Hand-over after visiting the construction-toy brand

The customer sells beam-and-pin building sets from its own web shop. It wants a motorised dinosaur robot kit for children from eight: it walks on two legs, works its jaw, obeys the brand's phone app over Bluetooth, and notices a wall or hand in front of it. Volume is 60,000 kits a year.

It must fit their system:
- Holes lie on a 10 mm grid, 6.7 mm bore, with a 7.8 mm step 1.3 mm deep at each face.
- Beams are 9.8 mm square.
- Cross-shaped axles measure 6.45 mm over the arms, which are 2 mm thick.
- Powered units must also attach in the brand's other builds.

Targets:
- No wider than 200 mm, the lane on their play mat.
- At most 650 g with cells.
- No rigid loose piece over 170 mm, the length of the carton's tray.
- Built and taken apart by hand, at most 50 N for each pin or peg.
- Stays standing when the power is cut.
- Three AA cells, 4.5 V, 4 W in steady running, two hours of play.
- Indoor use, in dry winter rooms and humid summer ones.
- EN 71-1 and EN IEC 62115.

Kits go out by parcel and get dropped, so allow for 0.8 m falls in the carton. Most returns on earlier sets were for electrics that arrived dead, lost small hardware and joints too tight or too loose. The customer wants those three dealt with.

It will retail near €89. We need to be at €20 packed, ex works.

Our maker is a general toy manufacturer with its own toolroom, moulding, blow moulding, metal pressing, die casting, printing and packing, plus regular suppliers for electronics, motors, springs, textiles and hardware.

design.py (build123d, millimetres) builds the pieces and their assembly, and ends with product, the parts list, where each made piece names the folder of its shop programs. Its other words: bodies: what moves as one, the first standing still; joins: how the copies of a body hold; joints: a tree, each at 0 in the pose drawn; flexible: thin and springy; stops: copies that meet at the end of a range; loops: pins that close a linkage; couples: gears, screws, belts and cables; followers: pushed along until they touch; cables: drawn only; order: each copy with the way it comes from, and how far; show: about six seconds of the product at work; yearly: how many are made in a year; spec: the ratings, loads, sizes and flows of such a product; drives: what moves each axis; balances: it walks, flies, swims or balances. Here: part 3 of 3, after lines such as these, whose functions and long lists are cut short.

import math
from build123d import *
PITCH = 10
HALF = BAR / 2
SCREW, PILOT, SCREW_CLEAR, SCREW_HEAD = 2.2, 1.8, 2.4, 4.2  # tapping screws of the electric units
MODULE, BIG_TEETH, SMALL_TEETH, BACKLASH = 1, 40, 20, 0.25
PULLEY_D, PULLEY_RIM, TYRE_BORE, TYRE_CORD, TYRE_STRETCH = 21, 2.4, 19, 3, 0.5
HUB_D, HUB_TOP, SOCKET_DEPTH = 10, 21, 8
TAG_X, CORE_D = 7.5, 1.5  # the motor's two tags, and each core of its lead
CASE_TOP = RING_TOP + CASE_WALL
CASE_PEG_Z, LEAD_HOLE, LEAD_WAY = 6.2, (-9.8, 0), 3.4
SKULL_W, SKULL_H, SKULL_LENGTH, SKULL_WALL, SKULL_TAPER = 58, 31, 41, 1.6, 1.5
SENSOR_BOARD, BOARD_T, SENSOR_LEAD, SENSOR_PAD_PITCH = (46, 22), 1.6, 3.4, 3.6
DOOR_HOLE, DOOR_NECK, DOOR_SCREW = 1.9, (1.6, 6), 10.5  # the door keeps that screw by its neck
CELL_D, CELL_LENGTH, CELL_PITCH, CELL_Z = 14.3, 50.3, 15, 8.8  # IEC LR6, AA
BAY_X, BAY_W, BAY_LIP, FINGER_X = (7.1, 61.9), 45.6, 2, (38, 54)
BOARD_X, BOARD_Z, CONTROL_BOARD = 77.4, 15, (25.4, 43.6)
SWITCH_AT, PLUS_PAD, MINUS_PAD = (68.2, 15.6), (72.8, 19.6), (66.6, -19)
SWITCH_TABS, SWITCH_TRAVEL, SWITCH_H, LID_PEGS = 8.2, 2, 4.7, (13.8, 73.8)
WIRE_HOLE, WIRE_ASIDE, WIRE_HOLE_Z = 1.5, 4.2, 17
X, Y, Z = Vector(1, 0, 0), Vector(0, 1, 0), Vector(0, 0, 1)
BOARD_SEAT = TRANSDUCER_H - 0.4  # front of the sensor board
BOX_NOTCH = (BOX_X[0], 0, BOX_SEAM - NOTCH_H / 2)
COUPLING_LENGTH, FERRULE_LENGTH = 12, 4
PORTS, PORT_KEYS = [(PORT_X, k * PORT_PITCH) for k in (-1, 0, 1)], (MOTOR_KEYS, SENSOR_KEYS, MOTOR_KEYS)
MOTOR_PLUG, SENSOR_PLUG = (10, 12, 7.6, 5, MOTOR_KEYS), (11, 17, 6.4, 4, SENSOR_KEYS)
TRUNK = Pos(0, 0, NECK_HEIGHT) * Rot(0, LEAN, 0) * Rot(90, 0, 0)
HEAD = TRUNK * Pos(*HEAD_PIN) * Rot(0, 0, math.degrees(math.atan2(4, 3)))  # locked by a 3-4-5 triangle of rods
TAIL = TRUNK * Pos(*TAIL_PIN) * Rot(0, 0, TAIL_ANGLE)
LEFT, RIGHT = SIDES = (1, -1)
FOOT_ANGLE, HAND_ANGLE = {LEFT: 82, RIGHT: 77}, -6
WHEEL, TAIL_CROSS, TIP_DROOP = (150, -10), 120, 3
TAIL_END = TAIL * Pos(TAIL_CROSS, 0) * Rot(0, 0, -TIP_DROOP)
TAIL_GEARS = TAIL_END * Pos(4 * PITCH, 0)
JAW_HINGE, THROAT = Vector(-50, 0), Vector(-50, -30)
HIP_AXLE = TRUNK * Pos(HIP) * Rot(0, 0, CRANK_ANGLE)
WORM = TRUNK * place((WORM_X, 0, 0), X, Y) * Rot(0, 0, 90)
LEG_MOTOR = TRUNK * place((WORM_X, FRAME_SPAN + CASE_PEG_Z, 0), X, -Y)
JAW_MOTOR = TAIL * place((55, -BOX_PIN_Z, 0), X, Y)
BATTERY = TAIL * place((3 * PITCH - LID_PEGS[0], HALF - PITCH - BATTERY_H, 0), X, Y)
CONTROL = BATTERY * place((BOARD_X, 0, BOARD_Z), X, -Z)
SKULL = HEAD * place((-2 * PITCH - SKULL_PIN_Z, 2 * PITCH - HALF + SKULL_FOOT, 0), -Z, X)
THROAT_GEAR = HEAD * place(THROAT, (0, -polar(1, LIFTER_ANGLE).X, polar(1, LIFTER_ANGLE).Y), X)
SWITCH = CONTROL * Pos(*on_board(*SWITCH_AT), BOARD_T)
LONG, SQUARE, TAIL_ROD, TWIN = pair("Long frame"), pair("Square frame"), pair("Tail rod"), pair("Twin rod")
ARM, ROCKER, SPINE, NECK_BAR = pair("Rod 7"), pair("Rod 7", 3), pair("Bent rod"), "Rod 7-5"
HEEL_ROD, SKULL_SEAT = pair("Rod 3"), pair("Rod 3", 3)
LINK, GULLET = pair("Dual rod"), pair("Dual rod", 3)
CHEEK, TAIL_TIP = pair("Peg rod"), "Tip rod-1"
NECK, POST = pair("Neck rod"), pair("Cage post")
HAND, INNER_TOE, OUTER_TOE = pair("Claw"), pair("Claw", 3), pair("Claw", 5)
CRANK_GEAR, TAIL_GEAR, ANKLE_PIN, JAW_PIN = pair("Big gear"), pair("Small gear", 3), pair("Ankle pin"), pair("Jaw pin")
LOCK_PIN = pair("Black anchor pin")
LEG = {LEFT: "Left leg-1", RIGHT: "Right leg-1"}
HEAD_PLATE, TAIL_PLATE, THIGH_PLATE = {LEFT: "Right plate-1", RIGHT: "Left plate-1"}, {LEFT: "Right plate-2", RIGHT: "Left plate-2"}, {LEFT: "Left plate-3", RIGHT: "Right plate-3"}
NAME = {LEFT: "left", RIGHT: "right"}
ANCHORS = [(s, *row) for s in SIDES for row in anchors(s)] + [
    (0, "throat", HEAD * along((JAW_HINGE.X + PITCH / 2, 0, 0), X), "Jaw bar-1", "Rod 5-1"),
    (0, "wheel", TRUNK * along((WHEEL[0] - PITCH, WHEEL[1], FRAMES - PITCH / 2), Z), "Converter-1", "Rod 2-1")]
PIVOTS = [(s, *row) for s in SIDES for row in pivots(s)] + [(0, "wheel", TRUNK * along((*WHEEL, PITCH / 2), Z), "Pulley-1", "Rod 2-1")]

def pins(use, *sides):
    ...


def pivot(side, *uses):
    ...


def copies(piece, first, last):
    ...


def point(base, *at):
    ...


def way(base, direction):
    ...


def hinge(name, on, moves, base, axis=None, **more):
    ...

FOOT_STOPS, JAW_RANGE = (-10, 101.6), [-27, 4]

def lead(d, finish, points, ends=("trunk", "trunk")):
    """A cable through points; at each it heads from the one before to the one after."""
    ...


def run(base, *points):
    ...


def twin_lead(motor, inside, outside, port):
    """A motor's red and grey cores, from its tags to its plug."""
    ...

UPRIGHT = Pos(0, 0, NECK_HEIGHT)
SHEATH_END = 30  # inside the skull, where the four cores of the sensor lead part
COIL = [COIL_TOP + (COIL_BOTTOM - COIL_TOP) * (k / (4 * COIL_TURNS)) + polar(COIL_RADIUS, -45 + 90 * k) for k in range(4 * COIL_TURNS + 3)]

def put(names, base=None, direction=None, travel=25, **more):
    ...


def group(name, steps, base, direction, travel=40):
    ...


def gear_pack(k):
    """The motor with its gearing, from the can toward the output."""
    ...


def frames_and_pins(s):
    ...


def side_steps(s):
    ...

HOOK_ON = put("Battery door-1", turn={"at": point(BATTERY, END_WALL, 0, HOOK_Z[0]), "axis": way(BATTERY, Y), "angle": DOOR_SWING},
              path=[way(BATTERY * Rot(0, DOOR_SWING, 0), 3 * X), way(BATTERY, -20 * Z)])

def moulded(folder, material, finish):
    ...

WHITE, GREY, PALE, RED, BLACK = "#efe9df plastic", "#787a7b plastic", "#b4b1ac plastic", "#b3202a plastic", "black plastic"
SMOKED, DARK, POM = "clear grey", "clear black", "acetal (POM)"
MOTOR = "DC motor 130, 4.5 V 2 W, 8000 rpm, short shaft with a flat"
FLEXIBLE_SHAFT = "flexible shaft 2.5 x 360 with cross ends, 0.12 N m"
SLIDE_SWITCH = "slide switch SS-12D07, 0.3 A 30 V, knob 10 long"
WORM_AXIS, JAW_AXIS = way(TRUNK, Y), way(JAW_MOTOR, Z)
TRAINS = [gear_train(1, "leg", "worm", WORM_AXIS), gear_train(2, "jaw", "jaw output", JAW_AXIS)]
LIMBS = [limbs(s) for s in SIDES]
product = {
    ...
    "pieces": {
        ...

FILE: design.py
        "Converter": moulded("converter", "ABS", WHITE),
        "Rod 2": moulded("rod_2", "ABS", WHITE),
        "Rod 5": moulded("rod_5", "ABS", WHITE),
        "Rod 3": moulded("rod_3", "ABS", GREY),
        "Rod 7": moulded("rod_7", "ABS", GREY),
        "Bent rod": moulded("bent_rod", "ABS", GREY),
        "Dual rod": moulded("dual_rod", "ABS", GREY),
        "Peg rod": moulded("peg_rod", "ABS", GREY),
        "Tip rod": moulded("tip_rod", "ABS", GREY),
        "Jaw bar": moulded("jaw_bar", "ABS", GREY),
        "Tail rod": moulded("tail_rod", "ABS", GREY),
        "Twin rod": moulded("twin_rod", "ABS", GREY),
        "Claw": moulded("claw", "ABS", GREY),
        "Left leg": moulded("left_leg", "ABS", WHITE),
        "Right leg": moulded("right_leg", "ABS", WHITE),
        "Upper jaw": moulded("upper_jaw", "ABS", WHITE),
        "Lower jaw": moulded("lower_jaw", "ABS", WHITE),
        "Left plate": moulded("left_plate", "PC", SMOKED),
        "Right plate": moulded("right_plate", "PC", SMOKED),
        "Anchor pin": moulded("anchor_pin", POM, RED),
        "Black anchor pin": moulded("anchor_pin", POM, BLACK),
        "Pivot pin": moulded("pivot_pin", POM, RED),
        "Ankle pin": moulded("ankle_pin", POM, BLACK),
        "Jaw pin": moulded("jaw_pin", POM, BLACK),
        "Axle 35": moulded("axle_35", POM, WHITE),
        "Axle 60": moulded("axle_60", POM, RED),
        "Axle 70": moulded("axle_70", POM, BLACK),
        "Lifter": moulded("lifter", POM, BLACK),
        "Big gear": moulded("big_gear", POM, GREY),
        "Small gear": moulded("small_gear", POM, PALE),
        "Worm": moulded("worm", "PA6", WHITE),
        "Pulley": moulded("pulley", POM, GREY),
        "Tyre": {"bought": f"ORING {TYRE_BORE}x{TYRE_CORD}", "finish": "black rubber"},
        "Skull shell": moulded("skull_shell", "ABS", WHITE),
        "Skull face": moulded("skull_face", "ABS", WHITE),
        "Sensor board": {"folder": "sensor_board", "material": "FR4", "finish": "green plastic"},
        "Transducer": {"bought": "ultrasonic transducer 16 mm, 40 kHz", "finish": "black paint", "material": "aluminium", "grams": 2.3},
        "Motor": {"bought": MOTOR, "finish": "zinc steel", "material": "steel", "grams": 11},
        "Rotor": {"bought": MOTOR, "finish": "steel", "material": "steel", "grams": 6},
        "Capacitor": {"bought": "ceramic capacitor 100 nF 50 V, axial", "finish": "#b5823c plastic", "material": "ceramic", "grams": 0.1},
        "Pinion": moulded("pinion", "PA6", WHITE),
        "Ring gear": moulded("ring_gear", POM, GREY),
        "Fast planet": moulded("fast_planet", "PA6", WHITE),
        "Slow planet": moulded("slow_planet", "PA6", WHITE),
        "Sun carrier": moulded("sun_carrier", POM, WHITE),
        "Output carrier": moulded("output_carrier", POM, WHITE),
        "Gear case": moulded("gear_case", "PC", "clear"),
        "Motor cradle": moulded("motor_cradle", "ABS", GREY),
        "Motor cap": moulded("motor_cap", "PC", "clear"),
        "Motor box": moulded("motor_box", "PC", DARK),
        "Motor lid": moulded("motor_lid", "PC", DARK),
        "Shaft coupling": {"bought": FLEXIBLE_SHAFT + ", motor end", "finish": WHITE, "material": POM, "grams": 1.3},
        "Shaft ferrule": {"bought": FLEXIBLE_SHAFT + ", gear end", "finish": BLACK, "material": POM, "grams": 0.3},
        "Lead collar": {"bought": "strain relief collar, clamped on the lead after threading", "finish": WHITE, "material": "PA6", "grams": 0.05},
        "Lead grommet": {"bought": "strain relief grommet, moulded on the lead", "finish": BLACK, "material": "PVC", "grams": 0.1},
        "Battery case": moulded("battery_case", "ABS", WHITE),
        "Battery lid": moulded("battery_lid", "PC", DARK),
        "Battery door": moulded("battery_door", "PC", DARK),
        "End contact": {"folder": "end_contact", "material": "spring steel", "finish": "nickel", "flexible": True},
        "Bridge contact": {"folder": "bridge_contact", "material": "spring steel", "finish": "nickel", "flexible": True},
        "Cell": {"bought": "CELL AA", "grams": 23},
        "Control board": {"folder": "control_board", "material": "FR4", "finish": "green plastic"},
        "Switch": {"bought": SLIDE_SWITCH, "finish": "zinc steel", "material": "steel", "grams": 0.5},
        "Switch knob": {"bought": SLIDE_SWITCH, "finish": BLACK, "material": POM, "grams": 0.1},
        "Motor plug": {"bought": "moulded cable plug, 2 poles, 2.54 mm, 3 A", "finish": WHITE, "material": "PVC", "grams": 2.5},
        "Sensor plug": {"bought": "moulded cable plug, 4 poles, 2.54 mm, 3 A", "finish": WHITE, "material": "PVC", "grams": 3},
        "Short screw": {"bought": "TAPPING 2.2x6.5"},
        "Door screw": {"bought": f"captive tapping screw {SCREW} x {DOOR_SCREW}, necked, blunt", "finish": "zinc steel", "material": "steel", "grams": 0.3,
                       "threads": [{"male": True, "d": SCREW, "pitch": -0.8, "from": [0, 0, -DOOR_NECK[1]], "to": [0, 0, -DOOR_SCREW]}]},
        "Middle screw": {"bought": "TAPPING 2.2x9.5"},
        "Long screw": {"bought": "TAPPING 2.2x13"},
        "Case screw": {"bought": "TAPPING 2.2x19"},
    },
    "bodies": {
        "trunk": [LONG[LEFT]],
        "hip": ["Axle 70-1", "Small gear-1", *CRANK_GEAR.values(), *pivot(LEFT, "crank"), *pivot(RIGHT, "crank")],
        "worm": ["Worm-1", "Axle 60-1", "Output carrier-1"],
        "throat": ["Big gear-3", "Small gear-2", "Axle 35-1", "Lifter-1", "Shaft ferrule-1"],
        "jaw output": ["Output carrier-2", "Shaft coupling-1"],
        "jaw": ["Lower jaw-1"],
        "wheel": ["Pulley-1", "Tyre-1", *pivot(0, "wheel")],
        "tail gears": [*TAIL_GEAR.values(), "Axle 35-2"],
        "switch": ["Switch knob-1"],
        **{name: members for bodies, _, _ in LIMBS + TRAINS for name, members in bodies.items()},
    },
    "joins": [
        *[[f"Anchor pin-{k}", held, "press"] for k, row in enumerate(ANCHORS, 1) for held in row[3:]],
        *[[f"Pivot pin-{k}", held, "snap"] for k, row in enumerate(PIVOTS, 1) for held in row[3:]],
        *[[a[s], b[s], "press"] for s in SIDES for a, b in (
            (LONG, SQUARE), (POST, SQUARE), (CHEEK, GULLET), (HEAD_PLATE, NECK), (THIGH_PLATE, LEG), (ANKLE_PIN, INNER_TOE), (ANKLE_PIN, OUTER_TOE), (LOCK_PIN, SPINE), (LOCK_PIN, TAIL_ROD))],
        *[[a[s], b, "press"] for s in SIDES for a, b in (
            (CHEEK, "Jaw bar-1"), (JAW_PIN, "Jaw bar-1"), (JAW_PIN, "Upper jaw-1"), (SQUARE, "Gear case-1"), (TAIL_ROD, "Battery lid-1"), (CRANK_GEAR, "Axle 70-1"), (TAIL_GEAR, "Axle 35-2"))],
        *[[a, b, "press"] for a, b in (
            (TAIL_TIP, "Cross rod-6"), ("Small gear-1", "Axle 70-1"), ("Worm-1", "Axle 60-1"), ("Output carrier-1", "Axle 60-1"), ("Converter-1", SQUARE[LEFT]), ("Tyre-1", "Pulley-1"),
            ("Big gear-3", "Axle 35-1"), ("Small gear-2", "Axle 35-1"), ("Lifter-1", "Big gear-3"), ("Shaft ferrule-1", "Small gear-2"), ("Shaft coupling-1", "Output carrier-2"),
            ("Pinion-1", "Rotor-1"), ("Pinion-2", "Rotor-2"))],
        *[[name, "Battery case-1", "press"] for name in ("Motor plug-1", "Motor plug-2", "Sensor plug-1")],
        *[[a, b, "solder"] for a, b in (
            ("Capacitor-1", "Motor-1"), ("Capacitor-2", "Motor-2"), ("Transducer-1", "Sensor board-1"), ("Transducer-2", "Sensor board-1"), ("Switch-1", "Control board-1"))],
    ],
    "joints": [
        hinge("hip", "trunk", "hip", HIP_AXLE),
        hinge("worm", "trunk", "worm", WORM, WORM_AXIS),
        hinge("throat", "trunk", "throat", THROAT_GEAR),
        hinge("jaw output", "trunk", "jaw output", JAW_MOTOR * Pos(0, 0, CASE_TOP), JAW_AXIS),
        hinge("jaw", "trunk", "jaw", HEAD * Pos(JAW_HINGE), range=JAW_RANGE),
        hinge("wheel", "trunk", "wheel", TRUNK * Pos(*WHEEL)),
        hinge("tail gears", "trunk", "tail gears", TAIL_GEARS),
        {"name": "switch", "type": "slide", "on": "trunk", "moves": "switch", "at": point(SWITCH), "axis": way(SWITCH, Y), "range": [-SWITCH_TRAVEL, 0]},
        *[joint for _, joints, _ in LIMBS + TRAINS for joint in joints],
    ],
    "stops": [{"joint": f"{NAME[s]} ankle", "at": end - FOOT_ANGLE[s], "between": [piece[s], LEG[s]]} for s in SIDES for end, piece in zip(FOOT_STOPS, (INNER_TOE, HEEL_ROD))],
    "loops": [loop for _, _, loops in LIMBS for loop in loops],
    "couples": [
        {"follows": "worm", "drive": "hip", "ratio": SMALL_TEETH, "between": ["Worm-1", "Small gear-1"]},
        {"follows": "jaw output", "drive": "throat", "ratio": -1, "cable": True},  # the first cable is a rotary shaft: it twists, it doesn't pull, and both ends turn together
        *[couple for _, _, couples in TRAINS for couple in couples],
    ],
    "followers": [{"joint": "jaw", "between": ["Lower jaw-1", "Lifter-1"], "toward": 1}],
    # Motor: 8000 rpm idle, 1.5 mN m rated, 4 mN m at stall; planetary gearing 70% efficient, the greased worm with its thrust boss 14% at the least, the flexible shaft 85%.
    # Walking asks 0.09 N m of the hip, and makes 30 to 60 mm a turn, forward when the hip turns negative. The jaw asks 0.002 N m.
    "drives": [
        {"joint": "hip", "by": ["Motor-1", "Rotor-1"], "rated": 0.12, "peak": 0.31, "speed": 60},
        {"joint": "throat", "by": ["Motor-2", "Rotor-2"], "rated": 0.035, "peak": 0.095, "speed": 1200},
    ],
    "balances": True,

    # Rails: BAT 4.5 V, 2 A at most, from three AA cells through a resettable fuse and two MOSFETs, which the switch turns on and which block reversed cells;
    # 3.3 V, 60 mA, from the control board's regulator.
    # Leg motor: bridge U2 (DRV8837, 1.8 A), port J1, the coiled twin lead. Jaw motor: bridge U4, port J3, the plain twin lead; 0.9 A each at stall.
    # Each bridge has a shunt, and the program stops a motor that draws over 0.55 A for a second; behind that stands a resettable fuse of 0.35 A for each.
    # Ultrasonic sensor: 3.3 V, ground, trigger and echo at port J2, the white lead. The switch cuts both drives; there are no brakes or encoders.
    "cables": [
        lead(2.5, "black rubber", ends=("jaw output", "throat"), points=run(JAW_MOTOR, (0, 0, HUB_TOP + COUPLING_LENGTH), (0, 0, HUB_TOP + COUPLING_LENGTH + 6))
             + run(TRUNK, *[(*p, 0) for p in ((125, 154), (111, 170), (96, 181), (78, 185), (61, 181), (47, 171), (38, 156), (33.5, 137), (34.5, 117), (40, 93), (47, 68), (50, 48), (50, 40), (49.6, 33), (45, 20))])
             + run(HEAD, (18, -30, 0), (0, -30, 0)) + run(THROAT_GEAR, (0, 0, 2 * PITCH + HALF + FERRULE_LENGTH))),
        *twin_lead(LEG_MOTOR, lambda k: [(2 * k - 4, -7 + k * 1.5, -26.2), (LEAD_HOLE[0], CORE_D / 2 * k, -27), (LEAD_HOLE[0], CORE_D / 2 * k, -33)],
                   run(UPRIGHT, (121, -6, -14.5), (126, -16, -16.5), (129.5, -27, -21.5), (134.5, -36, -27.5), *COIL, (149, -42, -85), (148, -40, -98), (157.5, -35, -114), (174.5, -29, -123.5)), PORTS[0]),
        *twin_lead(JAW_MOTOR, lambda k: [(2 * k - 8, -9 + k, -25.5), (-14, k * CORE_D / 2 - 3, -20), (-12.8, k * CORE_D / 2, -9), *[(BOX_NOTCH[0] + x, k * CORE_D / 2, BOX_NOTCH[2]) for x in (3.2, -2)]],
                   run(TAIL, (22, 13, 0), (12, 0, 0), (10, -20, 0), (18, -42, -6), (36, -55, -10), (55, -59.5, -12), (72, -59, -14), (90, -54, -17)), PORTS[2]),
        lead(SENSOR_LEAD, "#e6e2da plastic", run(SKULL, (0, 0, SHEATH_END), (0, 0, SKULL_LENGTH - 4), (0, 0, SKULL_LENGTH + 2))
             + run(TRUNK, (-12, 27, 0), (20, 26, 0), (45, 29, -7), (75, 29, -10), (92, 28.5, -10.5), (100, 28.5, -9.5), (109, 28, -5.5), (118, 27, -1.8), (128, 26, 0), (150, 22, 0))
             + run(TAIL, (36, -55.5, 0), (55, -62, 0), (77, -62.5, 0), (94, -58, 0)) + run(BATTERY, *[(*PORTS[1], -SENSOR_PLUG[1] - SENSOR_PLUG[3] - z) for z in (3, 0)])),
        *[lead(1, f"{colour} plastic", run(SKULL, (k * SENSOR_PAD_PITCH, 0, BOARD_SEAT + BOARD_T), (k * SENSOR_PAD_PITCH, 0, BOARD_SEAT + 5), (k * 0.8, 0, SHEATH_END - 3), (k * 0.8, 0, SHEATH_END)))
          for k, colour in ((-1.5, "yellow"), (-0.5, "black"), (0.5, "green"), (1.5, "red"))],
        lead(1.2, "black plastic", run(BATTERY, (BAY_X[0] + 0.3, -CELL_PITCH - WIRE_ASIDE, WIRE_HOLE_Z), (11, -19.8, 17), (16, -20.8, 17), (52, -20.8, 17), (58, -22.4, 17), (62, -22.6, 17), (65.4, -20.8, 17), (*MINUS_PAD, BOARD_Z))),
        lead(1.2, "red plastic", run(BATTERY, (BAY_X[1], CELL_PITCH + WIRE_ASIDE, WIRE_HOLE_Z), (65, 19.2, 17.3), (70, 19.5, 17.3), (*PLUS_PAD, BOARD_Z))),
    ],
    "order": [
        # The trunk is built up from its right side
        *frames_and_pins(RIGHT),
        put([*copies("Cross rod", 1, 3), SPINE[RIGHT]], TRUNK, Z), put("Cross rod-4", TRUNK, Z),
        *group("leg motor", [*gear_pack(1), put("Gear case-1", LEG_MOTOR, Z, 35), put("Motor cradle-1", LEG_MOTOR, -Z), put("Lead collar-1", LEG_MOTOR, -Z), put("Motor cap-1", LEG_MOTOR, -Z), put(copies("Case screw", 1, 2), LEG_MOTOR, -Z)], TRUNK, Z),
        *group("head frame", [put("Jaw bar-1"), put(pins("throat"), HEAD, X), put("Rod 5-1", HEAD, X), put(CHEEK.values(), HEAD, X), put(GULLET.values(), HEAD, X)], TRUNK, Z),
        # The skull goes on now, and its lead is laid into the open trunk, past the motor's nose and between the bent rods: its plug wouldn't pass later
        put(pins("seat"), HEAD, Y), put(SKULL_SEAT.values(), HEAD, Y), put(pins("skull"), HEAD, Y),
        *group("skull", [put("Sensor board-1"), put(copies("Transducer", 1, 2), SKULL, -Z), put("Skull face-1", SKULL, -Z), put("Lead collar-2", SKULL, Z), put("Skull shell-1", SKULL, Z, 45), put(copies("Middle screw", 1, 2), SKULL, Z, 40)], HEAD, Y),
        *group("hip axle", [put("Axle 70-1"), put(CRANK_GEAR[RIGHT], TRUNK, -Z)], TRUNK, -Z, 70),
        put("Small gear-1", TRUNK, Z, 45),
        put(SPINE[LEFT], TRUNK, Z, 35),
        *group("left frames", frames_and_pins(LEFT), TRUNK, Z),
        put(CRANK_GEAR[LEFT], TRUNK, Z),
        put("Worm-1", TRUNK, -X),  # with a smear of silicone grease on its thread and its two bosses
        *group("cage", [put("Cross rod-5"), *[step for s in SIDES for step in (put(pins("cage", s), TRUNK, s * Z), put(POST[s], TRUNK, s * Z))]], TRUNK, -Y),
        put("Axle 60-1", TRUNK, -Y, 65),
        # The tyre is a closed ring that is stretched over the rim
        *group("belly wheel", [put("Pulley-1"), put("Tyre-1", in_place="opened"), put(pivot(0, "wheel"), TRUNK, Z), put("Rod 2-1", TRUNK, Z), put(pins("wheel"), TRUNK, Z), put("Converter-1", TRUNK, Z)], TRUNK, -Y),
        # The tail
        *[put([*pins("tail", s), LOCK_PIN[s]], TRUNK, s * Z, 12) for s in SIDES],
        put(TAIL_ROD[RIGHT], TRUNK, -Z),
        put(pins("tail load", RIGHT), TRUNK, Z),
        *group("jaw motor", [*gear_pack(2), put("Motor box-1", JAW_MOTOR, -Z, 35), put("Lead grommet-1", JAW_MOTOR, Z), put("Motor lid-1", JAW_MOTOR, Z, 35), put(copies("Short screw", 3, 4), JAW_MOTOR, Z)], TRUNK, Z),
        *group("tail end", [put("Cross rod-6"), put(TAIL_TIP, TAIL_END, X), put("Axle 35-2", TRUNK, Z), *[put(TAIL_GEAR[s], TRUNK, s * Z) for s in SIDES]], TRUNK, Z),
        put(pins("tail load", LEFT), TRUNK, Z),
        put(TAIL_ROD[LEFT], TRUNK, Z),
        *group("battery box", [put("Battery case-1"), put(copies("End contact", 1, 2) + copies("Bridge contact", 1, 2), BATTERY, Z),
                               *group("controls", [put("Control board-1"), put(["Switch-1", "Switch knob-1"], CONTROL, Z)], BATTERY, Z),
                               put("Battery lid-1", BATTERY, Z), put(copies("Short screw", 1, 2) + copies("Long screw", 1, 2), BATTERY, Z),
                               put(copies("Cell", 1, 3), BATTERY, -Z), HOOK_ON, put("Door screw-1", BATTERY, -Z)], TAIL, -Y, 12),
        # The head
        *group("throat gear", [put("Big gear-3"), put("Axle 35-1", HEAD, X), put("Lifter-1", HEAD, -X)], HEAD, -X),
        put("Small gear-2", HEAD, X, 12),
        put("Shaft ferrule-1", HEAD, X, 8), put("Shaft coupling-1", JAW_MOTOR, Z),
        put("Upper jaw-1", HEAD, -X), put("Lower jaw-1", HEAD, -X, 65),
        *[put(JAW_PIN[s], TRUNK, s * Z, 30) for s in SIDES],
        # Neck, limbs, plates and plugs
        *[step for s in SIDES for step in (put(pins("neck", s), TRUNK, s * Z), put(NECK[s], TRUNK, s * Z))],
        put(pins("neck bar"), TRUNK, Y), put(NECK_BAR, TRUNK, Y),
        *side_steps(LEFT), *side_steps(RIGHT),
        put(HEAD_PLATE.values(), TRUNK, -X, 10),
        put(pins("tail plate"), TAIL, Y), put(TAIL_PLATE.values(), TAIL, Y, 10),
        put(["Motor plug-1", "Motor plug-2", "Sensor plug-1"], BATTERY, -Z),
    ],
    "show": [{"move": {"throat": 720}, "seconds": 1}, {"move": {"hip": -360, "throat": 3240}, "seconds": 8, "steady": True}],
    "spec": {"grams": 550, "volts": 4.5, "watts": 4, "run_hours": 2, "loads": [{"joint": "hip", "newton_metres": 0.31}, {"joint": "throat", "newton_metres": 0.095}]},
}
